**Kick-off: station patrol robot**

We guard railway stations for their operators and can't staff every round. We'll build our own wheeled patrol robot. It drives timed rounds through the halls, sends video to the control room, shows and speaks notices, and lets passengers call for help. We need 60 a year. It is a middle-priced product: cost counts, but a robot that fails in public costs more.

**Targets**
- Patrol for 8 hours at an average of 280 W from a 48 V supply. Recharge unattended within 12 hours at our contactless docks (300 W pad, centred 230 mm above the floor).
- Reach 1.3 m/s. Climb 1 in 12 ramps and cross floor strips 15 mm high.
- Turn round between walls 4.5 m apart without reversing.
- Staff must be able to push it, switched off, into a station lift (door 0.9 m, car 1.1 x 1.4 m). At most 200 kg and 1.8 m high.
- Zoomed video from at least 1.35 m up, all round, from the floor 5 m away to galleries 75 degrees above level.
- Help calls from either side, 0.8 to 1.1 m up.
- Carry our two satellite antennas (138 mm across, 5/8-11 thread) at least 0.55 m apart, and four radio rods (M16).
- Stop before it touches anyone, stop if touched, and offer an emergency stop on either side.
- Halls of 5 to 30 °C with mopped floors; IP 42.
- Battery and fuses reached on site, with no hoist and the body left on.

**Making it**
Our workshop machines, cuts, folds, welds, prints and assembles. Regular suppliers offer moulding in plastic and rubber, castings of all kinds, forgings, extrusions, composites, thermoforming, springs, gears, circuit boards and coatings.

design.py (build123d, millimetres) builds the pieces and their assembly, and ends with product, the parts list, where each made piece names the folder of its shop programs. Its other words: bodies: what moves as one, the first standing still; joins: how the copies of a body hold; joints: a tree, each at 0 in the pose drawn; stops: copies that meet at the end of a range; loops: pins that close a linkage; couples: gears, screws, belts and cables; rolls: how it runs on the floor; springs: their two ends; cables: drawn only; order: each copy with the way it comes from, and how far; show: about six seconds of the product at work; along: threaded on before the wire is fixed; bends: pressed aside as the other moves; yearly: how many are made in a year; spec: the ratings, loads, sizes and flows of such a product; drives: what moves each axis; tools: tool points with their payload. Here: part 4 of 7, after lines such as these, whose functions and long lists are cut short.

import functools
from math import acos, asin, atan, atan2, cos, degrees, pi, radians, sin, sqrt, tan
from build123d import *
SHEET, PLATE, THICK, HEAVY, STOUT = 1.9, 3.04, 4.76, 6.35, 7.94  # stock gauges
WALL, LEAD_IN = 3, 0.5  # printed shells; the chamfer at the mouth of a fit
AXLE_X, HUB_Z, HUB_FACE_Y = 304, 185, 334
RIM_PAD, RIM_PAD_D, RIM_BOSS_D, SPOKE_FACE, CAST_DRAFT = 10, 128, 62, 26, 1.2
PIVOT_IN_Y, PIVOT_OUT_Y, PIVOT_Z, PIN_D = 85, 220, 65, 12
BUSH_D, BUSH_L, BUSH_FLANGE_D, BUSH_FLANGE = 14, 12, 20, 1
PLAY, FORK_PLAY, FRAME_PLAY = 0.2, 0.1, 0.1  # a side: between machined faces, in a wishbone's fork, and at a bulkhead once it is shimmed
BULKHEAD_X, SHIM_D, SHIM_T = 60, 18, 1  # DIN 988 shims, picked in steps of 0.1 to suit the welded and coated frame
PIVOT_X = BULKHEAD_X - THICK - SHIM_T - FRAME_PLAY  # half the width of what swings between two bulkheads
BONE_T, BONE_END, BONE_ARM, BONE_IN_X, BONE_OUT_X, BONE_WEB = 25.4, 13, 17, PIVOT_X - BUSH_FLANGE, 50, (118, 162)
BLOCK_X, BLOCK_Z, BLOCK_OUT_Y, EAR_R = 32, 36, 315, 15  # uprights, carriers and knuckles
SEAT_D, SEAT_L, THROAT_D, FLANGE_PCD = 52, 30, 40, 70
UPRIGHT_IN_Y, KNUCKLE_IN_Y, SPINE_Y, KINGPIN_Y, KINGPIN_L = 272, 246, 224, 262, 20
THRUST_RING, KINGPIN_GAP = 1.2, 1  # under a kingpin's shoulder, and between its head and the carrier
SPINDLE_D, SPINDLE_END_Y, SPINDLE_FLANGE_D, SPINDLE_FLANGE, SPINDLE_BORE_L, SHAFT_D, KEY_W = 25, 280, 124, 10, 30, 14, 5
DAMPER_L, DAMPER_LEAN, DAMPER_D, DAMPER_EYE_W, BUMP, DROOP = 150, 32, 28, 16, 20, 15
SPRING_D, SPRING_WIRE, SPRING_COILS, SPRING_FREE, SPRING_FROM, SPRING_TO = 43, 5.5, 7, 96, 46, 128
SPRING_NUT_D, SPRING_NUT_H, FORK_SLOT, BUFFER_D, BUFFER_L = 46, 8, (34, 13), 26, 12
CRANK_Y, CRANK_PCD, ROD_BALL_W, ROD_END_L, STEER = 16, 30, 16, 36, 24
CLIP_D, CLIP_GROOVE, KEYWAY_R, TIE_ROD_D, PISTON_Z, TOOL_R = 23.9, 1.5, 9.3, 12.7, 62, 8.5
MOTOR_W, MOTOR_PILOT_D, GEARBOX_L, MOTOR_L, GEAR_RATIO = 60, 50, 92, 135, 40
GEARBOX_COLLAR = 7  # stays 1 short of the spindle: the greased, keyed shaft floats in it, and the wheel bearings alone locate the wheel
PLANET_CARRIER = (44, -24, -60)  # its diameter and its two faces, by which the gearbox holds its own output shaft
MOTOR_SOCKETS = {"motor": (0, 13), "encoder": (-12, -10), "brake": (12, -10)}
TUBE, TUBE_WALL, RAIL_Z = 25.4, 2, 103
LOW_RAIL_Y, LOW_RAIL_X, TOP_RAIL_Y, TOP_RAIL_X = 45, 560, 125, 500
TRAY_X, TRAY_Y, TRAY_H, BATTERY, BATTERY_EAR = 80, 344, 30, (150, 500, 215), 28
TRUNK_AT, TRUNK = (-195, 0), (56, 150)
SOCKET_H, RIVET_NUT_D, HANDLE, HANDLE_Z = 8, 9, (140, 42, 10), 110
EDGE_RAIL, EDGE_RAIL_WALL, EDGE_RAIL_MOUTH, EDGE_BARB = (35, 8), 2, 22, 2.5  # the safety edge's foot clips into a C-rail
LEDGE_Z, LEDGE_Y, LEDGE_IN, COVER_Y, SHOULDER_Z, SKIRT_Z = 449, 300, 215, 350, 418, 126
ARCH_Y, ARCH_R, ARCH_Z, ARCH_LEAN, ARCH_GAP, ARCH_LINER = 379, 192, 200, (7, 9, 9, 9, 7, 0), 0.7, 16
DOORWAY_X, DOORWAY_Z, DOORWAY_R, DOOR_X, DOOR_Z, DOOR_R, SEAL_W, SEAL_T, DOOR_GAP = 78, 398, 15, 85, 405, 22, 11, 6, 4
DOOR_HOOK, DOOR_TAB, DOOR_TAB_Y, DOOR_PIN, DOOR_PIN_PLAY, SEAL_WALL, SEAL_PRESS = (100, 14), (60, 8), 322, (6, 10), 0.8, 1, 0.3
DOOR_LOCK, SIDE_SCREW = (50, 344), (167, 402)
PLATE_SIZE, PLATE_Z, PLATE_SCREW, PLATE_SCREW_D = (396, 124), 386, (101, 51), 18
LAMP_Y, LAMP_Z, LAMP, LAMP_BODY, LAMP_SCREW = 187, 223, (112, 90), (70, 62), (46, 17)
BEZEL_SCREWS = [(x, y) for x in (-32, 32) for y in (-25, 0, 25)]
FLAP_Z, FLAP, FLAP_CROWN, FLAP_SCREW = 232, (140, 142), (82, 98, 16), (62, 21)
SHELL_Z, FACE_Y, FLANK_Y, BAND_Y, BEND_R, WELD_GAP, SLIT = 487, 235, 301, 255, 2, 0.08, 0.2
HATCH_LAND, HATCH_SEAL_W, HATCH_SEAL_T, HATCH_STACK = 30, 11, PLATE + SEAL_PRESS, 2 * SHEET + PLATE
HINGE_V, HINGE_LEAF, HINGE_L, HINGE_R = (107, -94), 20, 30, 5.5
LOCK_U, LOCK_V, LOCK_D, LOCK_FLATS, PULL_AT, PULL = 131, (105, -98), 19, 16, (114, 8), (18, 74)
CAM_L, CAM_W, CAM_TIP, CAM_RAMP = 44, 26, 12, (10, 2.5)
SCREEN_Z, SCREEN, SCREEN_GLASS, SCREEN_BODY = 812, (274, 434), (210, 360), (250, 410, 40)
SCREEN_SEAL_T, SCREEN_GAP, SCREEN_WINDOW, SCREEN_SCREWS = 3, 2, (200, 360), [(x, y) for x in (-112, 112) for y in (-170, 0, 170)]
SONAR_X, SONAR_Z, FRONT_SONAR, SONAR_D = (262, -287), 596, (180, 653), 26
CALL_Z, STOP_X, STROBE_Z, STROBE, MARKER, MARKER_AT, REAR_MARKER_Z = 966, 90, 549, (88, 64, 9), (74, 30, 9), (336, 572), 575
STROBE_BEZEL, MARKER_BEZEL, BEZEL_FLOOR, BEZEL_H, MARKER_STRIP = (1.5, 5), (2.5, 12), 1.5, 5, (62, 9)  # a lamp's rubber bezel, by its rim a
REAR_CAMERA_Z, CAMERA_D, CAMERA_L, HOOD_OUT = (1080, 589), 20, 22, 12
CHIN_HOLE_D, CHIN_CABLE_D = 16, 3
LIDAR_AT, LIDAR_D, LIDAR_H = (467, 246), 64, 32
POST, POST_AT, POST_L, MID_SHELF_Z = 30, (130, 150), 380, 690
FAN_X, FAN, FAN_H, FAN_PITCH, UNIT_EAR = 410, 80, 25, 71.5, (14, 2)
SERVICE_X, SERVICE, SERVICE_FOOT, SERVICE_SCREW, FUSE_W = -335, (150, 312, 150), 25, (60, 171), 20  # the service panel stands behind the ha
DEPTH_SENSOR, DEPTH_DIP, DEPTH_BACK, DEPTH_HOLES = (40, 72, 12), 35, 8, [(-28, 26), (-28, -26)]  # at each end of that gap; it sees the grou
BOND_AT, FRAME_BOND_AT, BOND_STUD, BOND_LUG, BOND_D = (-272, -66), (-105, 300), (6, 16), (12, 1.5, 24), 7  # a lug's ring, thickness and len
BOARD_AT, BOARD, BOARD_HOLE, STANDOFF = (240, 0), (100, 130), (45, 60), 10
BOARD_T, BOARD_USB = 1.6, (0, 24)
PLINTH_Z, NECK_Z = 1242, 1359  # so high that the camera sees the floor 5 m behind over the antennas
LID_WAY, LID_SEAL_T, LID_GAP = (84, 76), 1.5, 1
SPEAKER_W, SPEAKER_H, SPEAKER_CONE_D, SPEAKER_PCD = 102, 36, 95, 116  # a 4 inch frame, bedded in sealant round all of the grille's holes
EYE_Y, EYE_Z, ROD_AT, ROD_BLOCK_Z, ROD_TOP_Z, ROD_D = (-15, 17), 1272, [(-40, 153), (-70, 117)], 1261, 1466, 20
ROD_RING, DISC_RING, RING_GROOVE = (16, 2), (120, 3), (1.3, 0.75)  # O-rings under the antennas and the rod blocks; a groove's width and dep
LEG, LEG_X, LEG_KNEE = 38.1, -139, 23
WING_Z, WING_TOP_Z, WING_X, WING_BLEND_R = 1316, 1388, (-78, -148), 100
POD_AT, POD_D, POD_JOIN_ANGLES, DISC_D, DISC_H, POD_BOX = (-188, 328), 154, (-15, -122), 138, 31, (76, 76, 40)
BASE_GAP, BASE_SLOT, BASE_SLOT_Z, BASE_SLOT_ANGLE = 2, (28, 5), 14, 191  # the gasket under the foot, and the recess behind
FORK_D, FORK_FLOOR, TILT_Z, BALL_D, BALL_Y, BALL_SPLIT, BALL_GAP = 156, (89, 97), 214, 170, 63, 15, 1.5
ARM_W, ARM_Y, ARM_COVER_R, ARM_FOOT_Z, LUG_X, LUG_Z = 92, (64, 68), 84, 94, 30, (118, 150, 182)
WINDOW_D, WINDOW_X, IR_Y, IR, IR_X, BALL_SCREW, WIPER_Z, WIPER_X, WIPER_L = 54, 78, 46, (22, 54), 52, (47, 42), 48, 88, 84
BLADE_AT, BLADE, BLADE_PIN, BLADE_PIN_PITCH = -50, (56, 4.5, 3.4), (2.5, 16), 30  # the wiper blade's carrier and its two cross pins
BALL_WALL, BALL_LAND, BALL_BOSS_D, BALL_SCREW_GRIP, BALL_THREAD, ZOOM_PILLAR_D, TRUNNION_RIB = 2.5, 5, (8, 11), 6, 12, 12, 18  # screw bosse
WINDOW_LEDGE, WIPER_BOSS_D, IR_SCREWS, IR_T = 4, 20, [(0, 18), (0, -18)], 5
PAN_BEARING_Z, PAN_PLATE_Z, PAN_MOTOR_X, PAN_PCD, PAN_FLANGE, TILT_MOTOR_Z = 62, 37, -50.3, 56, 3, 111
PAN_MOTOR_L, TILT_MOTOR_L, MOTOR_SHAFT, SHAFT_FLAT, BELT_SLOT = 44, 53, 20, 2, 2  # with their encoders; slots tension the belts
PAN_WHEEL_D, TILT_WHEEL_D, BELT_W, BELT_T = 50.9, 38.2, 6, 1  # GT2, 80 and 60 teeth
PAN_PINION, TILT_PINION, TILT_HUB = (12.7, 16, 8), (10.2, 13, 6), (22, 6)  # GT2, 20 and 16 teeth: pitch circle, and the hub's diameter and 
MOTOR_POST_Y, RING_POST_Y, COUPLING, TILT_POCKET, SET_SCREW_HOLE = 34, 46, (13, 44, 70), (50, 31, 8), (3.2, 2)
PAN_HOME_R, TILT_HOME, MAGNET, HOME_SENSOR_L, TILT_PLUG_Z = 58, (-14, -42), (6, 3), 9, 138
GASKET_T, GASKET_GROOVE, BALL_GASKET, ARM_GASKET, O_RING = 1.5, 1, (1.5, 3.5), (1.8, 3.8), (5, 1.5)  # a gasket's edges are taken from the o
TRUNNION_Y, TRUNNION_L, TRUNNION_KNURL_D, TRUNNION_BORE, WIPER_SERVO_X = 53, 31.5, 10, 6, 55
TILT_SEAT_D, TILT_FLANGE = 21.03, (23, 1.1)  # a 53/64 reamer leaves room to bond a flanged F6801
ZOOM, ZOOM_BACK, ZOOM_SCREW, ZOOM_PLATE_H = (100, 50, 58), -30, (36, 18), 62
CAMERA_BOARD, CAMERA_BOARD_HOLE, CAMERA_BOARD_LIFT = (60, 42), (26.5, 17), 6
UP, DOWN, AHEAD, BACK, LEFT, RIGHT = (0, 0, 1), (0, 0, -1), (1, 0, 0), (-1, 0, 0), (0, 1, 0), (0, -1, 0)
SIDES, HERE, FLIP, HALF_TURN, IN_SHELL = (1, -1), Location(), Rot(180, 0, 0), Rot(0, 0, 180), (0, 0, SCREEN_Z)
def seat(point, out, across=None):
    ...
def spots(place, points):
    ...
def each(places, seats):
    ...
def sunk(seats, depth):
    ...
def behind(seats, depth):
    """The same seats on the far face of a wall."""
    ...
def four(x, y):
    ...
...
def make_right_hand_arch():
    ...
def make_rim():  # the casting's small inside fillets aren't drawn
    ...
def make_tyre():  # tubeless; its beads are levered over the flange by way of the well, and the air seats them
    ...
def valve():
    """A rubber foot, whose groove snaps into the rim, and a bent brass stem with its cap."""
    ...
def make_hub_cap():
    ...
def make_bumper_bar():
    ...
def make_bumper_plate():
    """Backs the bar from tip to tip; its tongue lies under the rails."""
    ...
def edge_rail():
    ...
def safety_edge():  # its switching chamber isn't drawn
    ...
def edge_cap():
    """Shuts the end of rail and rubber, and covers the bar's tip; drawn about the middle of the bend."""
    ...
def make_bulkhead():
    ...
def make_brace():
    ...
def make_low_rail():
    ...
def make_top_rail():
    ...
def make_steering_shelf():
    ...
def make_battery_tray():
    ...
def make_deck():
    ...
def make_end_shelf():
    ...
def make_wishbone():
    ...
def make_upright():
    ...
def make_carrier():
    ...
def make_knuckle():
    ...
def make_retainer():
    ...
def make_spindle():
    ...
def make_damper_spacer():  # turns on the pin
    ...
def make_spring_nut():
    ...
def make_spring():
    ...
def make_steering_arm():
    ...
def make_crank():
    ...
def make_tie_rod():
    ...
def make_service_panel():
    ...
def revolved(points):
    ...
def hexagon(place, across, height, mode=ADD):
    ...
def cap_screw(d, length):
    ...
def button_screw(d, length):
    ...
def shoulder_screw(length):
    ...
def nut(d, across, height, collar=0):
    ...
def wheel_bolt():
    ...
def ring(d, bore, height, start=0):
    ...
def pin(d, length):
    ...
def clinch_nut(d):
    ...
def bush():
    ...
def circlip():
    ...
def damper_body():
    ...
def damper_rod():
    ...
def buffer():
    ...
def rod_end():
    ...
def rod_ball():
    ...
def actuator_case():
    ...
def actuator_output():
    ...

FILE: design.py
def gearbox_case():
    d, front, rear = PLANET_CARRIER
    with BuildPart() as case:
        slab(HERE, (MOTOR_W, MOTOR_W), -12, radius=4)
        boss([level(3)], THROAT_D - 0.04, -3)
        boss([HERE], MOTOR_W - 2, -GEARBOX_L)
        slab(level(-GEARBOX_L), (MOTOR_W, MOTOR_W), 20, radius=4)
        holes([level(3)], 30, GEARBOX_L + 3)
        boss([level(front + 0.05)], d + 0.1, rear - front - 0.1, mode=CUT)
        holes(spots(HERE, circle_of(FLANGE_PCD)), 5, 12)
        holes([INPUT_SCREW], 7, 17, 17)
        boss(spots(level(-GEARBOX_L), circle_of(FLANGE_PCD)), 5, 12, mode=CUT)
        boss([level(-GEARBOX_L)], MOTOR_PILOT_D + 0.04, 4, mode=CUT)
    return case.part


def gearbox_output():
    r, (d, front, rear) = SHAFT_D / 2 - 0.01, PLANET_CARRIER
    with BuildPart() as shaft:
        turned([(0, rear), (d / 2, rear), (d / 2, front), (14.95, front), (14.95, 3), (10, 3), (10, GEARBOX_COLLAR), (r, GEARBOX_COLLAR), (r, 34), (r - 1, 35), (0, 35)])
        slab(Pos(KEYWAY_R / 2 - 0.15, 0, GEARBOX_COLLAR + 2), (KEYWAY_R - 0.3, KEY_W - 0.02), 24)
    return shaft.part


def gearbox_input():
    with BuildPart() as hub:
        turned([(0, -60.5), (14.95, -60.5), (14.95, 5 - GEARBOX_L), (SHAFT_D / 2, 5 - GEARBOX_L), (SHAFT_D / 2, -62), (0, -62)])
        holes([INPUT_SCREW], 5, 9, 2)
    return hub.part


def drive_motor():
    """Servo motor, then its brake, then the encoder's cap."""
    with BuildPart() as motor:
        slab(HERE, (MOTOR_W, MOTOR_W), -8, radius=4)
        boss([HERE], MOTOR_PILOT_D, 3)
        for start, length, w in ((8, 72, MOTOR_W), (80, 32, MOTOR_W - 2), (112, MOTOR_L - 112, MOTOR_W - 6)):
            pad(level(-start), octagon(w / 2, w / 2, w / 2 - 12), -length)
        holes([level(3)], 24, 100)
        holes(spots(HERE, circle_of(FLANGE_PCD)), 5.5, 8)
        for socket in MOTOR_SOCKETS.values():
            slab(Pos(*socket, -MOTOR_L), (16, 14), -SOCKET_H)
    return motor.part


def drive_rotor():
    return revolved([(0, 29), (SHAFT_D / 2, 29), (SHAFT_D / 2, 2), (11.95, 2), (11.95, -96.9), (0, -96.9)])


def stepper(w, length, pitch, d):
    with BuildPart() as motor:
        pad(HERE, octagon(w / 2, w / 2, 2), -length)
        boss([HERE], 22, 1.8)
        holes([level(2)], 5.1, length - 4)
        holes(spots(HERE, four(pitch / 2, pitch / 2)), d, 5)
    return motor.part


def stepper_shaft(length):
    with BuildPart() as shaft:
        boss([level(MOTOR_SHAFT)], 5, 6.1 - length - MOTOR_SHAFT)
        slab(Pos(SHAFT_FLAT + 1, 0, 3), (2, 5), MOTOR_SHAFT, CUT)
    return shaft.part


def pulley(d, bore, belt_z, extra=()):
    """A flanged GT2 pulley, with hubs as (diameter, from, to); its teeth and its belt's aren't drawn"""
    with BuildPart() as wheel:
        turned([(0, belt_z - 1), (d / 2 + 1.3, belt_z - 1), (d / 2 + 1.3, belt_z - 0.2), (d / 2, belt_z - 0.2), (d / 2, belt_z + BELT_W + 0.2),
                (d / 2 + 1.3, belt_z + BELT_W + 0.2), (d / 2 + 1.3, belt_z + BELT_W + 1), (0, belt_z + BELT_W + 1)])
        for hub, start, end in extra:
            boss([level(start)], hub, end - start)
        boss([level(belt_z - 20)], bore, 50, mode=CUT)
    return wheel.part


def with_grub_hole(part, z, r):
    with BuildPart() as drilled:
        add(part)
        holes([seat((r, 0, z), AHEAD)], 3, r)
    return drilled.part


def pinion_screw(size, belt_z):
    """Where the set screw in a pinion's hub meets the flat of the motor's shaft."""
    return seat((SHAFT_FLAT, 0, belt_z - 1 - size[2] / 2), AHEAD)


def pinion(size, belt_z):
    d, hub, length = size
    return with_grub_hole(pulley(d, 5.02, belt_z, [(hub, belt_z - 1 - length, belt_z - 1)]), pinion_screw(size, belt_z).position.Z, hub / 2)


def pan_wheel():
    return with_grub_hole(pulley(PAN_WHEEL_D, 25.02, PAN_BELT_Z, [(36, PAN_BELT_Z - 6, PAN_BELT_Z), (28.5, PAN_BELT_Z, PAN_BEARING_Z)]), PAN_SET_SCREW.position.Z, 18)


def tilt_wheel():
    (hub, length), top = TILT_HUB, TILT_BELT + BELT_W + 1
    return with_grub_hole(pulley(TILT_WHEEL_D, 12.02, TILT_BELT, [(14.6, 2, TILT_BELT), (hub, top, top + length)]), top + length / 2, hub / 2)


def belt(wheel_d, pinion_d, span):
    """Round a wheel at the origin and a pinion at -x."""
    lean = degrees(acos((wheel_d - pinion_d) / 2 / span))
    with BuildPart() as band:
        for grow, mode in ((BELT_T, ADD), (0, CUT)):
            big, small = ([(x - r * cos(radians(lean)), s * r * sin(radians(lean))) for s in SIDES] for x, r in ((0, wheel_d / 2 + grow), (-span, pinion_d / 2 + grow)))
            with BuildSketch():
                with BuildLine():
                    ThreePointArc(big[0], (wheel_d / 2 + grow, 0), big[1])
                    ThreePointArc(small[0], (-span - pinion_d / 2 - grow, 0), small[1])
                    Line(big[0], small[0])
                    Line(big[1], small[1])
                make_face()
            extrude(amount=BELT_W, dir=UP, mode=mode)
    return band.part


def slip_ring():
    with BuildPart() as case:
        turned([(5.05, 0), (20, 0), (20, -2.5), (11, -2.5), (11, -26), (0, -26), (0, -10), (5.05, -10)])
        holes(spots(HERE, SLIP_RING_HOLES), 3.4, 2.5)
    return case.part


def flanged_race():
    r, (flange, thickness) = 10.5, TILT_FLANGE
    return revolved([(7.5, 0), (r, 0), (r, 5 - thickness), (flange / 2, 5 - thickness), (flange / 2, 5), (7.5, 5)])


def o_ring(bore, cord):
    with BuildPart() as seal:
        Torus((bore + cord) / 2, cord / 2)
    return seal.part


def camera_board():
    """On its four pillars, with a shielding can over its parts."""
    with BuildPart() as board:
        boss(spots(HERE, four(*CAMERA_BOARD_HOLE)), 5.5, CAMERA_BOARD_LIFT)
        slab(level(CAMERA_BOARD_LIFT), CAMERA_BOARD, BOARD_T, radius=2)
        slab(level(CAMERA_BOARD_LIFT), (42, 36), 11, radius=2)
        pierce(four(*CAMERA_BOARD_HOLE), 3.2, CAMERA_BOARD_LIFT + BOARD_T)
    return board.part


def wiper_servo():
    with BuildPart() as case:
        slab(HERE, (20, 20), -30, radius=2)
        holes([HERE], 5.1, 10)
    return case.part


def wiper_shaft():
    end = WIPER_X - WIPER_SERVO_X
    with BuildPart() as shaft:
        boss([level(end)], 5, -end - 9.9)
        slab(level(end), (3.6, 3.6), SHEET - 0.1, radius=0.4)
        holes([level(end + SHEET)], 2.5, 8)
    return shaft.part


def zoom_block():
    with BuildPart() as block:
        slab(HERE, ZOOM[1:], ZOOM[0] - 14, radius=3)
        turned([(0, ZOOM[0] - 14), (23, ZOOM[0] - 14), (23, ZOOM[0]), (20, ZOOM[0]), (0, ZOOM[0] - 4)])
        boss(spots(HERE, two(15, 15)), 3, 6, mode=CUT)
    return block.part


# ---- Bought lamps, sensors and electrics; z = 0 is the face that each is fitted on
def lens_of(size, radius, beads, bead_d, taps=()):
    """A lamp with a bead over each LED."""
    with BuildPart() as lamp:
        slab(HERE, size[:2], size[2], radius=radius)
        chamfer(lamp.faces().sort_by(Axis.Z)[-1].edges(), 2)
        with Locations(*spots(level(size[2]), beads)):
            Cone(bead_d / 2, bead_d / 4, 1.5, align=STANDING)
        if taps:
            boss(spots(HERE, taps), 4, 7, mode=CUT)
    return lamp.part


def grid(nx, ny, step_x, step_y):
    return [((i - (nx - 1) / 2) * step_x, (j - (ny - 1) / 2) * step_y) for i in range(nx) for j in range(ny)]


def in_bezel(size, bezel):
    """The size and the corners of the lamp that fills a bezel."""
    return (size[0] - 2 * bezel[0], size[1] - 2 * bezel[0], size[2]), bezel[1] - bezel[0]

def lamp_bezel(size, bezel):
    pocket, radius = in_bezel(size, bezel)
    with BuildPart() as rubber:
        slab(HERE, size, BEZEL_H, radius=bezel[1])
        slab(level(BEZEL_FLOOR + SEAL_PRESS), pocket, BEZEL_H, CUT, radius)
        pierce([(0, 0)], 10, BEZEL_H)
        pierce(LAMP_HOLES, 4.5, BEZEL_H)
    return rubber.part


def strobe():
    return lens_of(*in_bezel(STROBE, STROBE_BEZEL), grid(6, 4, 13, 13), 9, LAMP_HOLES)


def marker_lamp():
    with BuildPart() as lamp:
        add(lens_of(*in_bezel(MARKER, MARKER_BEZEL), grid(8, 1, 7, 0), 6, LAMP_HOLES))
        slab(level(MARKER[2]), MARKER_STRIP, 0.6, radius=4)
    return lamp.part


def infrared_lamp():
    with BuildPart() as lamp:
        add(lens_of((IR[0] - 0.4, IR[1] - 0.4, IR_T), 9, grid(1, 3, 0, 16), 12))
        boss(spots(HERE, IR_SCREWS), 3, IR_T - 0.5, mode=CUT)
    return lamp.part


def headlamp():
    with BuildPart() as lamp:
        pad(HERE, octagon(LAMP[0] / 2, LAMP[1] / 2, 20), 5, radius=8)
        slab(level(5), (LAMP_BODY[0] + 4, LAMP_BODY[1] + 6), 5, radius=10)
        slab(HERE, LAMP_BODY, -30, radius=8)
        slab(level(10), (54, 50), -6, CUT, 5)
        pierce(four(*LAMP_SCREW), 3.2, 5)
        holes(spots(level(10), BEZEL_SCREWS), 3, 7)
    return lamp.part


def screen_case():
    with BuildPart() as case:
        slab(level(SCREEN_GAP), SCREEN, 6 - SCREEN_GAP, radius=6)
        slab(level(SCREEN_GAP), SCREEN_BODY[:2], -SCREEN_GAP - SCREEN_BODY[2], radius=4)
        slab(level(6), (SCREEN_GLASS[0], SCREEN_GLASS[1]), -2, CUT)
        boss(spots(level(-SCREEN_BODY[2]), SCREEN_SCREWS), 4, 9, mode=CUT)
        slab(Pos(0, 120, -SCREEN_BODY[2]), (30, 14), -SOCKET_H)
    return case.part


def pane(size, thickness):
    with BuildPart() as glass:
        slab(HERE, size, thickness)
    return glass.part


def sonar():
    r = SONAR_D / 2
    return revolved([(0, 1), (7, 1), (7, 3), (r - 1.5, 3), (r, 1), (r, 0), (r - 2, 0), (r - 2, -20), (0, -20)])


def camera():
    r = CAMERA_D / 2
    return revolved([(0, 0.5), (5, 0.5), (6, 2), (r + 0.5, 2), (r + 1.5, 1), (r + 1.5, 0), (r, 0), (r, -CAMERA_L), (0, -CAMERA_L)])


def domed(r, base, height, stem_d=0, stem=0, socket=False):
    """A round base with a spherical crown, on a stem or with a socket."""
    with BuildPart() as part:
        with BuildSketch(Plane.XZ):
            with BuildLine():
                rim, rise = r - 3, height - base
                Polyline((0, height), (0, 0), (r, 0), (r, base - 1), (rim, base))
                RadiusArc((rim, base), (0, height), -(rim ** 2 + rise ** 2) / (2 * rise))
            make_face()
        revolve(axis=Axis.Z)
        if stem:
            boss([HERE], stem_d, stem if socket else -stem, mode=CUT if socket else ADD)
    return part.part


def key_switch():
    with BuildPart() as switch:
        add(button_body(28, 6))
        slab(level(2), (2.5, 16), 24, radius=1)
    return switch.part


def plate_screw():
    with BuildPart() as screw:
        add(domed(PLATE_SCREW_D / 2, 4, 6.5, 4, 8))
        hexagon(level(6.5), 2.5, -3, CUT)
    return screw.part


def button_body(d, height):
    return revolved([(0, 2), (d * 0.35, 2), (d * 0.35, height), (d / 2 - 1, height), (d / 2, height - 1), (d / 2, 0), (11, 0), (11, -32), (0, -32)])


def lock_housing(grip, square):
    with BuildPart() as housing:
        if square:
            slab(HERE, (30, 30), 6, radius=3)
            chamfer(housing.faces().sort_by(Axis.Z)[-1].edges(), 2)
        else:
            turned([(0, 0), (12, 0), (12, 3), (9, 7), (0, 7)])
        double_d([HERE], 0.2 - grip)
        holes([level(7)], 14.1, grip + 7)
    return housing.part


def lock_plug(grip, key=0):
    with BuildPart() as plug:
        boss([level(6)], 14, -grip - 6)
        slab(level(-grip), (8, 8), 0.1 - PLATE, radius=0.6)
        boss([level(-grip - PLATE)], 4, 9, mode=CUT)
        slab(level(6), (2, 9), key or -3, ADD if key else CUT)
    return plug.part


def hinge_leaf(fixed):
    s, knuckle = -1 if fixed else 1, seat((0, -HINGE_L / 2, HINGE_R), LEFT)
    with BuildPart() as leaf:
        slab(Pos(s * (HINGE_LEAF + 1) / 2, 0), (HINGE_LEAF - 1, HINGE_L), HINGE_R, radius=2)
        boss([knuckle], 2 * HINGE_R + 0.4, HINGE_L, mode=CUT)
        for start, length in ((0, 8), (HINGE_L - 8, 8)) if fixed else ((8.1, HINGE_L - 16.2),):
            boss([knuckle], 2 * HINGE_R, length, start)
            slab(Pos(s * 4.5, start + length / 2 - HINGE_L / 2, 0.5), (7, length), HINGE_R - 0.5)
        boss([knuckle], 4 if fixed else 4.1, HINGE_L, mode=ADD if fixed else CUT)
        pierce([(-s * x, y) for x, y in HINGE_HOLES], 4, HINGE_R)
    return leaf.part


def rod_antenna():
    r, top = ROD_D / 2, ROD_TOP_Z - ROD_BLOCK_Z
    return revolved([(0, -28), (8, -28), (8, 0), (r + 2, 0), (r + 2, 4), (r, 5), (r, top - 20), (r + 1, top - 20), (r + 1, top - 1), (r, top), (0, top)])


def disc_antenna():
    bore, cord = DISC_RING
    with BuildPart() as antenna:
        add(domed(DISC_D / 2, 9, DISC_H, 15.875, 20, socket=True))
        add(ring(bore + 2 * RING_GROOVE[0] * cord, bore, RING_GROOVE[1] * cord), mode=CUT)
    return antenna.part


def antenna_bolt():
    with BuildPart() as bolt:
        hexagon(HERE, 24, 10)
        boss([HERE], 15.875, -19)  # 5/8-11
    return bolt.part


def lidar():
    with BuildPart() as scanner:
        turned([(0, 0), (LIDAR_D / 2, 0), (LIDAR_D / 2, -12), (LIDAR_D / 2 - 2, -13), (LIDAR_D / 2 - 2, 4 - LIDAR_H), (LIDAR_D / 2 - 6, -LIDAR_H), (0, -LIDAR_H)])
        holes(spots(HERE, two(22)), 4, 7)
    return scanner.part


def depth_sensor():
    """Hangs under the floor; its window leans down."""
    l, w, h = DEPTH_SENSOR
    with BuildPart() as sensor:
        pad(side_view(w / 2), [(0, 0), (-l, 0), (-l, -h), (-h * tan(radians(DEPTH_DIP)), -h)], w)
        holes(spots(HERE, DEPTH_HOLES), 4, 7)
    return sensor.part


def bond_lug():
    d, thickness, length = BOND_LUG
    with BuildPart() as lug:
        boss([HERE], d, thickness)
        slab(Pos(length / 2, 0), (length, BOND_D - 1), thickness)
        boss([seat((length, 0, BOND_D / 2 + 1), AHEAD)], BOND_D + 1, -length / 2)
        pierce([(0, 0)], BOND_STUD[0] + 0.4, thickness)
    return lug.part


def speaker():
    with BuildPart() as unit:
        slab(HERE, (SPEAKER_W, SPEAKER_W), 2, radius=8)
        turned([(0, 2), (SPEAKER_CONE_D / 2 + 2, 2), (22, 22), (28, 22), (28, SPEAKER_H), (0, SPEAKER_H)])
        turned([(0, 0), (SPEAKER_CONE_D / 2, 0), (12, 16), (0, 12)], CUT)
        pierce(circle_of(SPEAKER_PCD), 5.8, 2)
    return unit.part


def fan():
    with BuildPart() as unit:
        slab(HERE, (FAN, FAN), FAN_H, radius=4)
        turned([(18, 0), (38, 0), (38, FAN_H), (18, FAN_H)], CUT)
        for k in range(4):
            for z in (0, FAN_H - 3):
                slab(Rot(0, 0, 45 + 90 * k) * Pos(28, 0, z), (22, 4), 3)
        for r in (23, 30):  # finger guard
            turned([(r, FAN_H - 3), (r + 2, FAN_H - 3), (r + 2, FAN_H), (r, FAN_H)])
        pierce(four(FAN_PITCH / 2, FAN_PITCH / 2), 4.3, FAN_H)
    return unit.part


def battery():
    l, w, h = BATTERY
    with BuildPart() as pack:
        slab(HERE, (l, w), h, radius=6)
        slab(HERE, (l - 20, w + 2 * BATTERY_EAR), 3, radius=5)
        pierce(xy(BATTERY_BOLTS), 6.6, 3)
        for socket in BATTERY_PLUGS:  # behind the left door
            slab(socket, (24, 30), SOCKET_H, radius=2)
        boss(BATTERY_CAN, 12, SOCKET_H)  # keyed M12 sockets, in and out
        width, out, bar = HANDLE
        for turn in ENDS:  # a loop handle at each end; the driver reaches the bolts through it
            with BuildPart():
                slab(turn * Pos(0, w / 2, HANDLE_Z), (width, 2 * out), 2 * bar, radius=bar + 4)
                slab(turn * Pos(0, w / 2, HANDLE_Z), (width - 2 * bar, 2 * (out - bar)), 2 * bar, CUT, 4)
    return pack.part


def unit(name):
    _, (l, w, h), sockets = UNITS[name]
    with BuildPart() as box:
        slab(HERE, (l, w), h, radius=3)
        for k in range(sockets):
            slab(Pos(socket_x(name, k), 0, h), (13, 11), SOCKET_H)
        for y in range(14, int(w / 2) - 3, 8):  # cooling ribs
            for s in SIDES:
                slab(Pos(0, s * y, h), (l - 12, 4), -4, CUT)
        if name in FLOOR_UNITS:  # screwed down from above
            slab(HERE, (l + 2 * UNIT_EAR[0], w), UNIT_EAR[1], radius=3)
            pierce(unit_holes(name), 4.5, UNIT_EAR[1])
        else:
            boss(spots(HERE, unit_holes(name)), 4, 9, mode=CUT)
        if name in PANEL_UNITS:  # its fuses stand up through the panel
            length, face = fuse_window(name)[0] - 1, level(-PLATE - 2)
            slab(HERE, (length, FUSE_W - 1), -PLATE - 2, radius=3)
            for x, _ in grid(FUSES[name], 1, 13, 0):
                slab(face * Pos(x, 0), (5, 15), -6, radius=1)
        if name == "Main breaker":  # and so does its switch
            boss([face * Pos(FUSE_W - length / 2, 0)], FUSE_W - 2, -4)
            slab(face * Pos(FUSE_W - length / 2, 0), (32, 6), -20, radius=2)
    return box.part


def chin_grommet():
    """Its membrane grips the dome camera's cable."""
    r, grip, inside = CHIN_HOLE_D / 2 + 0.2, CHIN_CABLE_D / 2, -SHEET - 1.5
    return revolved([(r - 2, 1.5), (r + 2, 1.5), (r + 2, 0), (r, 0), (r, -SHEET), (r + 0.6, -SHEET), (r - 0.5, inside), (grip + 1, inside - 4), (grip, inside - 4), (grip, inside - 3), (r - 2, inside)])


def trunk_sleeve():
    """Rubber edging through deck and floor."""
    with BuildPart() as edging:
        slab(HERE, TRUNK, SHELL_Z - DECK_Z, radius=15)
        slab(level(THICK), (TRUNK[0] + 10, TRUNK[1] + 10), FLOOR_Z - DECK_TOP, radius=20)
        slab(HERE, (TRUNK[0] - 5, TRUNK[1] - 5), SHELL_Z - DECK_Z, CUT, 12.5)
    return edging.part


# ---- Where each copy stands
HATCH_GRIP, DOOR_GRIP = HATCH_STACK + CAM_TIP, 2 * SHEET + DOOR_GAP + CAM_TIP
HATCH_LOCKS, SIDE_LOCKS, HATCH_HINGES = each([HATCH_SEAT], LOCKS), each(ENDS, DOOR_LOCKS), each([HATCH_SEAT], HINGES)
WHEEL_BEARINGS = each(CORNERS, [along_axle(BLOCK_OUT_Y - k * SEAT_L / 2) for k in (2, 1)])
PAN_BEARINGS, TILT_BEARINGS = [HEAD * level(PAN_BEARING_Z + z) for z in (0, 7)], [HEAD * face * Pos(0, TILT_Z, -3) for face in ARM_FACES]
TILT_AXIS = [HEAD * face * Pos(0, TILT_Z) for face in ARM_FACES]
TIE_RODS = [seat((a.position + b.position) / 2, LEFT) for a, b in (ROD_BALLS[:2], ROD_BALLS[2:])]
TILT_BELT = TILT_BELT_Y - ARM_Y[1]
PAN_PINION_Z, TILT_PINION_Z = PAN_BELT_Z - PAN_PLATE_Z, TILT_BELT + TILT_POCKET[2]  # the belts' edges, from the motors' faces
flat, in_groove = (lambda z: [level(z)]), (lambda seats, size: sunk(seats, RING_GROOVE[1] * size[1] / 2))
AT = {
    "Bulkhead": [end_view(e * AXLE_X + x) for e in SIDES for x in (BULKHEAD_X - THICK, -BULKHEAD_X)],
    "Low rail": [Pos(0, s * LOW_RAIL_Y, RAIL_Z + TUBE / 2) for s in SIDES], "Top rail": [Pos(0, s * TOP_RAIL_Y, DECK_Z - TUBE / 2) for s in SIDES],
    "Steering shelf": sunk([ACTUATOR], THICK), "Battery tray": flat(RAIL_TOP), "Tray nut": behind(BATTERY_BOLTS, 3 + SHEET),
    "Brace": [side_view(s * LOW_RAIL_Y + THICK / 2) for s in SIDES], "Rivet nut": sunk(DECK_BOLTS + END_BOLTS, THICK) + sunk(each(ENDS, BUMPER_BOLTS), HEAVY),
    "Lower wishbone": each(CORNERS, BONES[:1]), "Upper wishbone": each(CORNERS, BONES[1:]),
    "Wishbone bush": each(CORNERS, [pivot(s * PIVOT_X, *p) for p in FRAME_PIVOTS[:2] for s in SIDES]),
    "Pivot shim": behind(each(CORNERS, [pivot(s * BULKHEAD_X, *p) for p in FRAME_PIVOTS for s in SIDES]), THICK),
    "Upright bush": each(CORNERS, [pivot(s * (BLOCK_X + BUSH_FLANGE), *p) for p in OUTER_PIVOTS for s in SIDES]),
    "Inner pin": [c * pivot(s * BULKHEAD_X, *p) for c, s in zip(CORNERS, (1, -1, -1, 1)) for p in FRAME_PIVOTS],
    "Inner pin nut": [c * pivot(-s * BULKHEAD_X, *p) for c, s in zip(CORNERS, (1, -1, -1, 1)) for p in FRAME_PIVOTS],
    "Outer pin": [c * pivot(s * BONE_OUT_X, *p) for c, s in zip(CORNERS, (-1, 1, -1, 1)) for p in OUTER_PIVOTS],
    "Outer pin nut": [c * pivot(-s * BONE_OUT_X, *p) for c, s in zip(CORNERS, (-1, 1, -1, 1)) for p in OUTER_PIVOTS],
    "Damper body": each(CORNERS, [DAMPER]), "Damper rod": each(CORNERS, [DAMPER]), "Spring": each(CORNERS, [DAMPER * level(SPRING_FROM)]),
    "Spring nut": each(CORNERS, [DAMPER * level(SPRING_FROM - k * SPRING_NUT_H) * FLIP for k in (0, 1)]),  # the second locks the first
    "Damper spacer": each(CORNERS, [pivot(s * DAMPER_EYE_W / 2, *FRAME_PIVOTS[2]) for s in SIDES]), "Bump rubber": each(CORNERS, [DAMPER * level(SPRING_TO - 4)]),
    "Carrier": FRONTS, "Knuckle": FRONTS, "Upright": REARS, "Kingpin": each(FRONTS, KINGPINS), "Kingpin bush": behind(each(FRONTS, KINGPINS), KINGPIN_L - PLAY),
    "Thrust ring": behind(each(FRONTS, KINGPINS), KINGPIN_L), "Valve": each(CORNERS, [WHEEL * VALVE]),
    "Wheel bearing inner": WHEEL_BEARINGS, "Wheel bearing outer": WHEEL_BEARINGS,
    "Retainer": each(CORNERS, [along_axle(BLOCK_OUT_Y)]), "Retainer screw": each(FRONTS, RETAINER_SCREWS),
    "Spindle": each(CORNERS, [WHEEL]), "Circlip": each(CORNERS, [along_axle(BLOCK_OUT_Y - SEAT_L)]),
    "Rim": each(CORNERS, [WHEEL]), "Tyre": each(CORNERS, [WHEEL]), "Hub cap": each(CORNERS, [WHEEL * level(SPOKE_FACE)]), "Wheel bolt": each(CORNERS, WHEEL_BOLTS),
    **{name: each(REARS, [GEARBOX]) for name in ("Gearbox", "Gearbox output", "Gearbox input")},
    **{name: each(REARS, [GEARBOX * level(-GEARBOX_L)]) for name in ("Drive motor", "Drive rotor")},
    "Gearbox screw": each(REARS, RETAINER_SCREWS), "Motor screw": each(REARS, MOTOR_SCREWS), "Input screw": each(REARS, [GEARBOX * INPUT_SCREW]),
    "Steering arm": STEERING_ARMS, "Steering arm screw": each(FRONTS, ARM_BOLTS), "Crank": [CRANK], "Crank screw": behind(spots(CRANK, circle_of(CRANK_PCD)), 0),
    "Steering actuator": [ACTUATOR], "Actuator output": [ACTUATOR], "Actuator screw": behind(spots(ACTUATOR, circle_of(FLANGE_PCD)), THICK),
    "Rod end": ROD_ENDS, "Rod ball": ROD_BALLS, "Tie rod": TIE_RODS, "Tie rod nut": each(ROD_ENDS, [along_axle(ROD_END_L)]),
    "Ball bolt": sunk(ROD_BALLS, -ROD_BALL_W / 2 - THICK), "Ball nut": behind(ROD_BALLS, ROD_BALL_W / 2),
    "Bumper plate": each(ENDS, flat(BUMPER_Z)), "Bumper bar": ENDS, "Safety edge": ENDS, "Bumper bolt": each(ENDS, BUMPER_BOLTS),
    "Edge rail": ENDS, "Edge rail screw": sunk(each(ENDS, RAIL_SCREWS), -EDGE_RAIL_WALL), "Edge cap": each(ENDS, BUMPER_BENDS), "Edge cap screw": behind(each(ENDS, CAP_SCREWS), STOUT + 0.05),
    "End shelf": flat(RAIL_TOP), "End shelf bolt": END_BOLTS,
    "Service panel": [SERVICE_SEAT], "Service panel screw": SERVICE_SCREWS, "Control nut": behind(CONTROLS, PLATE),
    "Reset button": [RESET], "Reset cap": [RESET], "Reset button nut": behind([RESET], PLATE), "Push switch": [PUSH_SWITCH], "Charge socket": [CHARGE_SOCKET],
    **{name: [row[0]] for name, row in UNITS.items()},
    "Fuse unit screw": behind(unit_screws(*PANEL_UNITS), PLATE), "Charger screw": behind(unit_screws("Charger"), THICK),
    "Floor unit screw": sunk(unit_screws(*FLOOR_UNITS), -UNIT_EAR[1]), "Floor unit nut": behind(unit_screws(*FLOOR_UNITS) + sunk(FAN_SCREWS, FAN_H) + sunk(SERVICE_SCREWS, PLATE), PLATE),
    "Computer screw": behind(unit_screws("Computer"), PLATE), "Top unit screw": behind(unit_screws(*TOP_UNITS), PLATE),
    "Battery": flat(RAIL_TOP + SHEET), "Battery bolt": BATTERY_BOLTS, "Deck": flat(DECK_Z), "Deck bolt": DECK_BOLTS, "Deck nut": behind(SPACERS, THICK),
    "Nose": [HERE], "Front left corner": [HERE], "Front right corner": [HERE], "Tail": [HALF_TURN], "Rear left corner": [HALF_TURN], "Rear right corner": [HALF_TURN],
    "Left-hand fender": ENDS, "Right-hand fender": ENDS, "Left-hand arch": ENDS, "Right-hand arch": ENDS,
    "Arch face": each(ENDS, [side_view(ARCH_Y), side_view(SHEET - ARCH_Y)]), "Fender tab": each(ENDS, [side_view(COVER_Y - SHEET), side_view(2 * SHEET - COVER_Y)]),
    "Arch liner": each(ENDS, [side_view(y) * Pos(AXLE_X, ARCH_Z) for y in (ARCH_Y - SHEET, SHEET + ARCH_LINER - ARCH_Y)]),
    "Tab nut": behind(each(ENDS, [on_side(SIDE_SCREW[0], s * COVER_Y, SIDE_SCREW[1]) for s in SIDES]), 2 * SHEET),
    "Number plate nut": behind(PLATE_SCREWS, SHEET), "Nose nut": behind(FLAP_SCREWS + HEADLAMP_SCREWS, SHEET),
    "Left side panel": [HERE], "Right side panel": [HERE], "Ledge screw": LEDGE_SCREWS, "Side panel screw": each(ENDS, SIDE_SCREWS), "Door": ENDS, "Door hook": ENDS, "Door seal": ENDS,
    "Door lock": SIDE_LOCKS, "Door lock plug": SIDE_LOCKS, "Door lock nut": behind(SIDE_LOCKS, SHEET), "Door cam": sunk(SIDE_LOCKS, DOOR_GRIP),
    "Door cam washer": behind(SIDE_LOCKS, DOOR_GRIP + PLATE), "Door cam screw": behind(SIDE_LOCKS, DOOR_GRIP + PLATE + 1),
    "Stop button": STOPS, "Stop cap": STOPS, "Stop button nut": behind(STOPS, SHEET), "Door pin": each(ENDS, DOOR_PINS),
    "Number plate": [NUMBER_PLATE], "Number plate screw": sunk(PLATE_SCREWS, -SHEET),
    "Flap": [FLAP_SEAT], "Flap screw": sunk(FLAP_SCREWS, -WALL), "Charging coil": [FLAP_SEAT * level(FLAP_CROWN[2] - WALL) * FLIP],
    "Headlamp": HEADLAMPS, "Headlamp lens": sunk(HEADLAMPS, -4), "Headlamp screw": sunk(HEADLAMP_SCREWS, -5), "Bezel screw": each(HEADLAMPS, spots(level(10), BEZEL_SCREWS)),
    "Tail light": [HALF_TURN * BAR_SEAT], "Tail light screw": behind(spots(HALF_TURN * BAR_SEAT, BAR_SCREWS), SHEET),
    "Spacer": SPACERS, "Trunk sleeve": [Pos(*TRUNK_AT, DECK_Z)], "Floor": flat(FLOOR_Z), "Floor bolt": sunk(SPACERS, DECK_TOP - SHELL_Z), "Floor nut": behind(FOOT_SCREWS, SHEET + PLATE),
    "Lidar": LIDARS, "Lidar screw": LIDAR_SCREWS, "Fan": FANS, "Fan screw": FAN_SCREWS,
    "Depth sensor": DEPTH_SENSORS, "Depth sensor screw": DEPTH_SCREWS,
    "Floor stud": sunk([FLOOR_BOND], PLATE), "Frame stud": [FRAME_BOND], "Bond lug": BOND_LUGS, "Bond nut": sunk(BOND_LUGS[1:], -BOND_LUG[1]),
    "Lamp board": [BOARD_SEAT], "Standoff": sunk(BOARD_SCREWS, BOARD_T + STANDOFF), "Board screw": BOARD_SCREWS,
    "Post": POSTS, "Post foot screw": behind(POSTS, PLATE), "Post top screw": sunk(POSTS, -POST_L - PLATE),
    "Middle shelf": flat(MID_SHELF_Z), "Shelf screw": SHELF_SCREWS, "Slot nut": sunk(SHELF_SCREWS, PLATE + 2.2), "Top shelf": flat(TOP_SHELF_Z - PLATE),
    "Saddle": [HERE], "Left flank": [HERE], "Right flank": [HERE], "Foot screw": FOOT_SCREWS,
    "Panel spacer": sunk(FLANKS, SHEET + PLATE), "Panel frame": sunk(FLANKS, HATCH_STACK), "Panel standoff": sunk(each(FLANKS, spots(HERE, PANEL_HOLES)), HATCH_STACK),
    "Panel seal": sunk(FLANKS, SHEET + PLATE), "Flank panel": PANEL_SEATS, "Panel screw": each(PANEL_SEATS, spots(level(SHEET), PANEL_HOLES)),
    "Hatch": sunk([HATCH_SEAT], SHEET), "Hatch spacer": sunk([HATCH_SEAT], SHEET + PLATE), "Hatch frame": sunk([HATCH_SEAT], HATCH_STACK), "Hatch seal": sunk([HATCH_SEAT], SHEET + PLATE),
    "Pull": [HATCH_SEAT * Pos(*PULL_AT, -SHEET)],
    "Hinge": HATCH_HINGES, "Hinge leaf": HATCH_HINGES, "Hinge screw": behind(each(HATCH_HINGES, spots(HERE, HINGE_HOLES)), HATCH_STACK), "Leaf screw": behind(each(HATCH_HINGES, spots(HALF_TURN, HINGE_HOLES)), SHEET),
    "Hatch lock": HATCH_LOCKS, "Hatch lock plug": HATCH_LOCKS, "Hatch lock nut": behind(HATCH_LOCKS, SHEET), "Hatch cam": sunk(HATCH_LOCKS, HATCH_GRIP),
    "Hatch cam washer": behind(HATCH_LOCKS, HATCH_GRIP + PLATE), "Hatch cam screw": behind(HATCH_LOCKS, HATCH_GRIP + PLATE + 1),
    "Screen seal": [SCREEN_SEAT], "Screen": [SCREEN_SEAT], "Screen glass": sunk([SCREEN_SEAT], -4), "Screen bracket": [SCREEN_SEAT], "Screen screw": behind(spots(SCREEN_SEAT, SCREEN_SCREWS), SCREEN_BODY[2] + PLATE),
    "Sonar": SONARS, "Sonar face": sunk(SONARS, -3), "Sonar nut": behind(SONARS, SHEET), "Call button": CALL_BUTTONS, "Call cap": CALL_BUTTONS, "Call button nut": behind(CALL_BUTTONS, SHEET),
    "Strobe bezel": STROBES, "Marker bezel": MARKERS, "Blue strobe": sunk(STROBES[:2], -BEZEL_FLOOR), "Red strobe": sunk(STROBES[2:], -BEZEL_FLOOR), "Marker lamp": sunk(MARKERS, -BEZEL_FLOOR),
    "Lamp screw": behind(each(STROBES + MARKERS, spots(HERE, LAMP_HOLES)), SHEET),

    "Chin grommet": [CHIN_SEAT], "Chin": [HERE], "Chin screw": behind(CHIN_SCREWS, SHEET), "Dome camera": [DOME], "Camera hood": HOODS, "Rear camera": HOODS,
    "Neck camera": EYES, "Neck camera nut": behind(EYES, SHEET), "Pod camera": each(PODS, [POD_CAMERA]), "Pod camera nut": behind(each(PODS, [POD_CAMERA]), WALL),
    "Plinth foot": [ROOF], "Plinth front": [HERE], "Plinth rear": [HERE], "Plinth top": flat(PLINTH_Z - PLATE), "Neck front": [HERE], "Neck rear": [HERE], "Neck top": flat(NECK_Z - HEAVY),
    "Plinth nut": sunk(PLINTH_SCREWS, -SHEET), "Plinth screw": behind(PLINTH_SCREWS, SHEET), "Neck screw": [NECK_SCREW], "Neck nut": behind([NECK_SCREW], SHEET),
    "Plinth lid seal": [LID_SEAT], "Plinth lid": sunk([LID_SEAT], -LID_GAP), "Plinth lid screw": sunk(LID_SCREWS, -LID_GAP - SHEET), "Plinth lid nut": behind(LID_SCREWS, SHEET),
    "Speaker": behind([GRILLE], SHEET), "Speaker stud": SPEAKER_STUDS, "Speaker nut": sunk(SPEAKER_STUDS, -2),
    "Rod block": [level(PLINTH_Z), level(ROD_BLOCK_Z) * FLIP], "Rod antenna": RODS, "Rod antenna nut": behind(RODS, ROD_BLOCK_Z - PLINTH_Z + PLATE),
    "Rod antenna seal": in_groove(RODS, ROD_RING), "Rod block seal": in_groove(behind(RODS, ROD_BLOCK_Z - PLINTH_Z), ROD_RING), "Disc antenna seal": in_groove(behind(PODS, WING_Z - WING_TOP_Z), DISC_RING),
    "Left stub": [seat(LEG_FEET[0], LEFT, BACK)], "Right stub": [seat(LEG_FEET[1], LEFT, BACK)], "Knee": [seat(foot - (STUB_L, 0, 0), LEFT, (-1, 0, 1)) for foot in LEG_FEET],
    "Leg": [seat((LEG_X, foot.Y, foot.Z + LEG_KNEE), LEFT, UP) for foot in LEG_FEET], "Wing floor": flat(WING_Z), "Wing top": flat(WING_TOP_Z - SHEET),
    **{name: [Pos(WING_X[k] - WING_R[k], 0, WING_Z + SHEET) * Rot(0, 0, -WING_SWEEP[k] / 2)] for k, name in enumerate(("Wing front", "Wing rear"))},
    "Pod band": [Pos(POD_AT[0], s * POD_AT[1], WING_Z + SHEET) * Rot(0, 0, s * angle) for s, angle in zip(SIDES, (POD_JOIN_ANGLES[0], POD_END))],
    "Wing blend": [Pos(BLEND_AT.X, s * BLEND_AT.Y, WING_Z + SHEET) * Rot(0, 0, s * angle) for s, angle in zip(SIDES, BLEND_ENDS)],
    "Pod box": PODS, "Pod vent": behind(each(PODS, [POD_VENT]), WALL), "Pod screw": each(PODS, POD_SCREWS), "Pod nut": behind(each(PODS, POD_SCREWS), 6 + SHEET),
    "Disc antenna": sunk(PODS, WING_Z - WING_TOP_Z), "Disc antenna bolt": behind(sunk(PODS, WING_Z - WING_TOP_Z), SHEET),
    "Head seal": sunk([HEAD], BASE_GAP), "Head base": [HEAD], "Head washer": each([HEAD], BASE_SCREWS), "Head screw": sunk(each([HEAD], BASE_SCREWS), -1),
    "Pan housing": [HEAD], "Pan housing screw": behind(spots(HEAD * level(PAN_TOP), circle_of(PAN_PCD)), PAN_FLANGE), "Pan bearing inner": PAN_BEARINGS, "Pan bearing outer": PAN_BEARINGS,
    "Pan spindle": [HEAD], "Pan spindle screw": behind(spots(HEAD * level(FORK_FLOOR[0]), circle_of(PAN_PCD - 12)), PAN_FLANGE),
    "Pan wheel": [HEAD], "Pan wheel screw": sunk([HEAD * PAN_SET_SCREW], SET_SCREW_HOLE[1] - 8), "Pan belt": [HEAD * level(PAN_BELT_Z)],
    **{name: [HEAD * PAN_MOTOR] for name in ("Pan motor", "Pan rotor", "Pan pinion")}, "Pan motor screw": spots(HEAD * PAN_MOTOR * level(PLATE), four(13, 13)),
    "Pan pinion screw": sunk([HEAD * PAN_MOTOR * pinion_screw(PAN_PINION, PAN_PINION_Z)], -5), "Tilt pinion screw": sunk([HEAD * TILT_MOTOR * pinion_screw(TILT_PINION, TILT_PINION_Z)], -4),
    "Pan plate": [HEAD * PAN_MOTOR], "Pan plate screw": behind(spots(HEAD * level(PAN_PLATE_Z), MOTOR_POSTS), 0),
    "Slip ring plate": [HEAD * level(PAN_PLATE_Z)], "Slip ring plate screw": behind(spots(HEAD * level(PAN_PLATE_Z), RING_POSTS), 0), "Slip ring coupling": [HEAD * level(COUPLING[1])],
    "Home sensor": each([HEAD], [PAN_SENSOR, TILT_SENSOR]), "Home magnet": [HEAD * PAN_MAGNET * FLIP, BALL * TILT_MAGNET * FLIP],
    "Tilt stop pin": sunk([BALL * TILT_PIN_SEAT], TILT_PIN_DEPTH), "Tilt plug": [HEAD * ARM_FACES[1] * Pos(0, TILT_PLUG_Z)], "Arm seal": sunk(each([HEAD], ARM_FACES), GASKET_GROOVE),
    "Slip ring": [HEAD * level(PAN_PLATE_Z)], "Slip ring rotor": [HEAD * level(PAN_PLATE_Z + 16)], "Slip ring screw": behind(spots(HEAD * level(PAN_PLATE_Z), SLIP_RING_HOLES), 2.5),
    "Fork": [HEAD], "Arm cover": each([HEAD], ARM_FACES), "Arm cover screw": each(each([HEAD], ARM_FACES), LUGS),
    "Tilt bearing inner": TILT_BEARINGS, "Tilt bearing outer": TILT_BEARINGS, "Drive trunnion": [BALL * TRUNNIONS[0]], "Idle trunnion": [BALL * TRUNNIONS[1]],
    **{name: [HEAD * TILT_MOTOR] for name in ("Tilt motor", "Tilt rotor", "Tilt pinion", "Tilt plate")},
    "Tilt motor screw": spots(HEAD * TILT_MOTOR * level(SHEET), four(11.5, 11.5)), "Tilt plate screw": spots(HEAD * TILT_MOTOR * level(SHEET), two(20)),
    "Tilt wheel": TILT_AXIS[:1], "Tilt set screw": sunk([BALL * TRUNNIONS[0] * TILT_SET_SCREW], SET_SCREW_HOLE[1] - 6), "Tilt belt": [TILT_AXIS[0] * level(TILT_BELT) * Rot(0, 0, 90)],
    "Ball back": [BALL], "Ball front": [BALL], "Ball screw": each([BALL], BALL_SCREWS), "Ball seal": [BALL * end_view(BALL_SPLIT - GASKET_GROOVE)],
    "Camera board": [BALL * CAMERA_BOARD_SEAT], "Camera board screw": spots(BALL * CAMERA_BOARD_SEAT * level(CAMERA_BOARD_LIFT + BOARD_T), four(*CAMERA_BOARD_HOLE)),
    "Zoom plate": [BALL * ZOOM_PLATE * level(-HEAVY)], "Zoom plate screw": spots(BALL * ZOOM_PLATE, four(*ZOOM_SCREW)), "Zoom camera": [BALL * ZOOM_PLATE], "Zoom camera screw": behind(spots(BALL * ZOOM_PLATE, two(15, 15)), HEAVY),
    "Window": [BALL * end_view(WINDOW_X + 3)], "Infrared lamp": each([BALL], IR_LAMPS), "Infrared lamp screw": behind(each([BALL], IR_LAMP_SCREWS), BALL_WALL), "Light sensor": [BALL * LIGHT_SENSOR],
    "Wiper servo": [BALL * WIPER_SERVO], "Wiper shaft": [BALL * WIPER_SERVO], "Wiper seal": [BALL * WIPER_SERVO * level(1)],
    "Wiper arm": [BALL * WIPER * level(WIPER_X)], "Wiper carrier": [BALL * WIPER * Pos(BLADE_AT, 0, WIPER_X)], "Wiper blade": [BALL * WIPER * Pos(BLADE_AT, 0, WIPER_X - BLADE[2])],
    "Wiper screw": [BALL * WIPER * level(WIPER_X + SHEET)]}


def placed(name, piece):
    return [place * piece for place in AT[name]]


if __name__ == "__main__":
    assembly = Compound(children=[
        *placed("Bulkhead", make_bulkhead()),  # Bulkhead
        *placed("Low rail", make_low_rail()),  # Low rail
        *placed("Top rail", make_top_rail()),  # Top rail
        *placed("Steering shelf", make_steering_shelf()),  # Steering shelf
        *placed("Battery tray", make_battery_tray()),  # Battery tray
        *placed("Brace", make_brace()),  # Brace
        *placed("Tray nut", clinch_nut(6)),  # Tray nut
        *placed("Rivet nut", ring(RIVET_NUT_D, 6, -14)),  # Rivet nut
        *placed("Lower wishbone", make_wishbone()),  # Lower wishbone
        *placed("Upper wishbone", make_wishbone()),  # Upper wishbone
        *placed("Wishbone bush", bush()),  # Wishbone bush
        *placed("Upright bush", bush()),  # Upright bush
        *placed("Kingpin bush", bush()),  # Kingpin bush
        *placed("Pivot shim", ring(SHIM_D, PIN_D + 0.1, SHIM_T)),  # Pivot shim
        *placed("Inner pin", shoulder_screw(2 * BULKHEAD_X)),  # Inner pin
        *placed("Outer pin", shoulder_screw(2 * BONE_OUT_X)),  # Outer pin
        *placed("Kingpin", shoulder_screw(KINGPIN_L)),  # Kingpin
        *placed("Thrust ring", ring(16, 10.05, THRUST_RING)),  # Thrust ring
        *placed("Inner pin nut", nut(10, 16, 8.4, 3)),  # Inner pin nut
        *placed("Outer pin nut", nut(10, 16, 8.4, 3)),  # Outer pin nut
        *placed("Damper body", damper_body()),  # Damper body
        *placed("Damper rod", damper_rod()),  # Damper rod
        *placed("Bump rubber", buffer()),  # Bump rubber
        *placed("Spring", make_spring()),  # Spring
        *placed("Spring nut", make_spring_nut()),  # Spring nut
        *placed("Damper spacer", make_damper_spacer()),  # Damper spacer
        *placed("Carrier", make_carrier()),  # Carrier
        *placed("Knuckle", make_knuckle()),  # Knuckle
        *placed("Upright", make_upright()),  # Upright
        *placed("Wheel bearing inner", ring(33.6, 25, 15)),  # Wheel bearing inner
        *placed("Wheel bearing outer", ring(52, 33.7, 15)),  # Wheel bearing outer
        *placed("Retainer", make_retainer()),  # Retainer
        *placed("Retainer screw", button_screw(5, 12)),  # Retainer screw
        *placed("Spindle", make_spindle()),  # Spindle
        *placed("Circlip", circlip()),  # Circlip
        *placed("Rim", make_rim()),  # Rim
        *placed("Tyre", make_tyre()),  # Tyre
        *placed("Valve", valve()),  # Valve
        *placed("Hub cap", make_hub_cap()),  # Hub cap
        *placed("Wheel bolt", wheel_bolt()),  # Wheel bolt
        *placed("Gearbox", gearbox_case()),  # Gearbox
        *placed("Gearbox output", gearbox_output()),  # Gearbox output
        *placed("Gearbox input", gearbox_input()),  # Gearbox input
        *placed("Drive motor", drive_motor()),  # Drive motor
        *placed("Drive rotor", drive_rotor()),  # Drive rotor
        *placed("Gearbox screw", cap_screw(5, 55)),  # Gearbox screw
        *placed("Motor screw", cap_screw(5, 16)),  # Motor screw
        *placed("Input screw", pin(5, 6)),  # Input screw
        *placed("Steering arm", make_steering_arm()),  # Steering arm
        *placed("Steering arm screw", cap_screw(5, 12)),  # Steering arm screw
        *placed("Crank", make_crank()),  # Crank
        *placed("Crank screw", cap_screw(6, 14)),  # Crank screw
        *placed("Steering actuator", actuator_case()),  # Steering actuator
        *placed("Actuator output", actuator_output()),  # Actuator output
        *placed("Actuator screw", cap_screw(5, 14)),  # Actuator screw
        *placed("Rod end", rod_end()),  # Rod end
        *placed("Rod ball", rod_ball()),  # Rod ball
        *placed("Tie rod", make_tie_rod()),  # Tie rod
        *placed("Tie rod nut", nut(8, 13, 4)),  # Tie rod nut
        *placed("Ball bolt", cap_screw(8, 35)),  # Ball bolt
        *placed("Ball nut", nut(8, 13, 6.8, 2.4)),  # Ball nut
        *placed("Bumper plate", make_bumper_plate()),  # Bumper plate
        *placed("Bumper bar", make_bumper_bar()),  # Bumper bar
        *placed("Edge rail", edge_rail()),  # Edge rail
        *placed("Edge rail screw", button_screw(4, 8)),  # Edge rail screw
        *placed("Safety edge", safety_edge()),  # Safety edge
        *placed("Edge cap", edge_cap()),  # Edge cap
        *placed("Edge cap screw", button_screw(4, 16)),  # Edge cap screw
        *placed("Bumper bolt", button_screw(6, 20)),  # Bumper bolt
        *placed("End shelf", make_end_shelf()),  # End shelf
        *placed("End shelf bolt", button_screw(6, 16)),  # End shelf bolt
        *placed("Service panel", make_service_panel()),  # Service panel
        *placed("Service panel screw", button_screw(4, 10)),  # Service panel screw
        *placed("Reset button", button_body(26, 3)),  # Reset button
        *placed("Reset cap", ring(18.2, 0, 1.5, 2)),  # Reset cap
        *placed("Reset button nut", nut(22, 26, 4)),  # Reset button nut
        *placed("Push switch", key_switch()),  # Push switch
        *placed("Charge socket", button_body(30, 9)),  # Charge socket
        *placed("Control nut", nut(22, 26, 4)),  # Control nut
        *placed("Servo driver", unit("Servo driver")),  # Servo driver
        *placed("Contactor", unit("Contactor")),  # Contactor
        *placed("Second contactor", unit("Second contactor")),  # Second contactor
        *placed("Precharge resistor", unit("Precharge resistor")),  # Precharge resistor
        *placed("Safety relay", unit("Safety relay")),  # Safety relay
        *placed("Tilt switch", unit("Tilt switch")),  # Tilt switch
        *placed("Main breaker", unit("Main breaker")),  # Main breaker
        *placed("Drive fuses", unit("Drive fuses")),  # Drive fuses
        *placed("Fuse block 24 V", unit("Fuse block 24 V")),  # Fuse block 24 V
        *placed("Fuse block 12 V", unit("Fuse block 12 V")),  # Fuse block 12 V
        *placed("Charger", unit("Charger")),  # Charger
        *placed("Converter 24 V", unit("Converter 24 V")),  # Converter 24 V
        *placed("Converter 12 V", unit("Converter 12 V")),  # Converter 12 V
        *placed("Computer", unit("Computer")),  # Computer
        *placed("Network switch", unit("Network switch")),  # Network switch
        *placed("Router", unit("Router")),  # Router
        *placed("Inertial unit", unit("Inertial unit")),  # Inertial unit
        *placed("Amplifier", unit("Amplifier")),  # Amplifier
        *placed("Head controller", unit("Head controller")),  # Head controller
        *placed("Fuse unit screw", button_screw(4, 10)),  # Fuse unit screw
        *placed("Charger screw", button_screw(4, 12)),  # Charger screw
        *placed("Floor unit screw", button_screw(4, 8)),  # Floor unit screw
        *placed("Floor unit nut", clinch_nut(4)),  # Floor unit nut
        *placed("Computer screw", button_screw(4, 10)),  # Computer screw
        *placed("Top unit screw", button_screw(4, 10)),  # Top unit screw
        *placed("Battery", battery()),  # Battery
        *placed("Battery bolt", cap_screw(6, 12)),  # Battery bolt
        *placed("Deck", make_deck()),  # Deck
        *placed("Deck bolt", button_screw(6, 16)),  # Deck bolt
        *placed("Deck nut", clinch_nut(6)),  # Deck nut
        *placed("Nose", make_nose()),  # Nose
        *placed("Tail", make_tail()),  # Tail
        *placed("Front left corner", make_front_left_corner()),  # Front left corner
        *placed("Front right corner", make_front_right_corner()),  # Front right corner
        *placed("Rear left corner", make_rear_left_corner()),  # Rear left corner
        *placed("Rear right corner", make_rear_right_corner()),  # Rear right corner
        *placed("Left-hand fender", make_left_hand_fender()),  # Left-hand fender
        *placed("Right-hand fender", make_right_hand_fender()),  # Right-hand fender
        *placed("Left-hand arch", make_left_hand_arch()),  # Left-hand arch
        *placed("Right-hand arch", make_right_hand_arch()),  # Right-hand arch
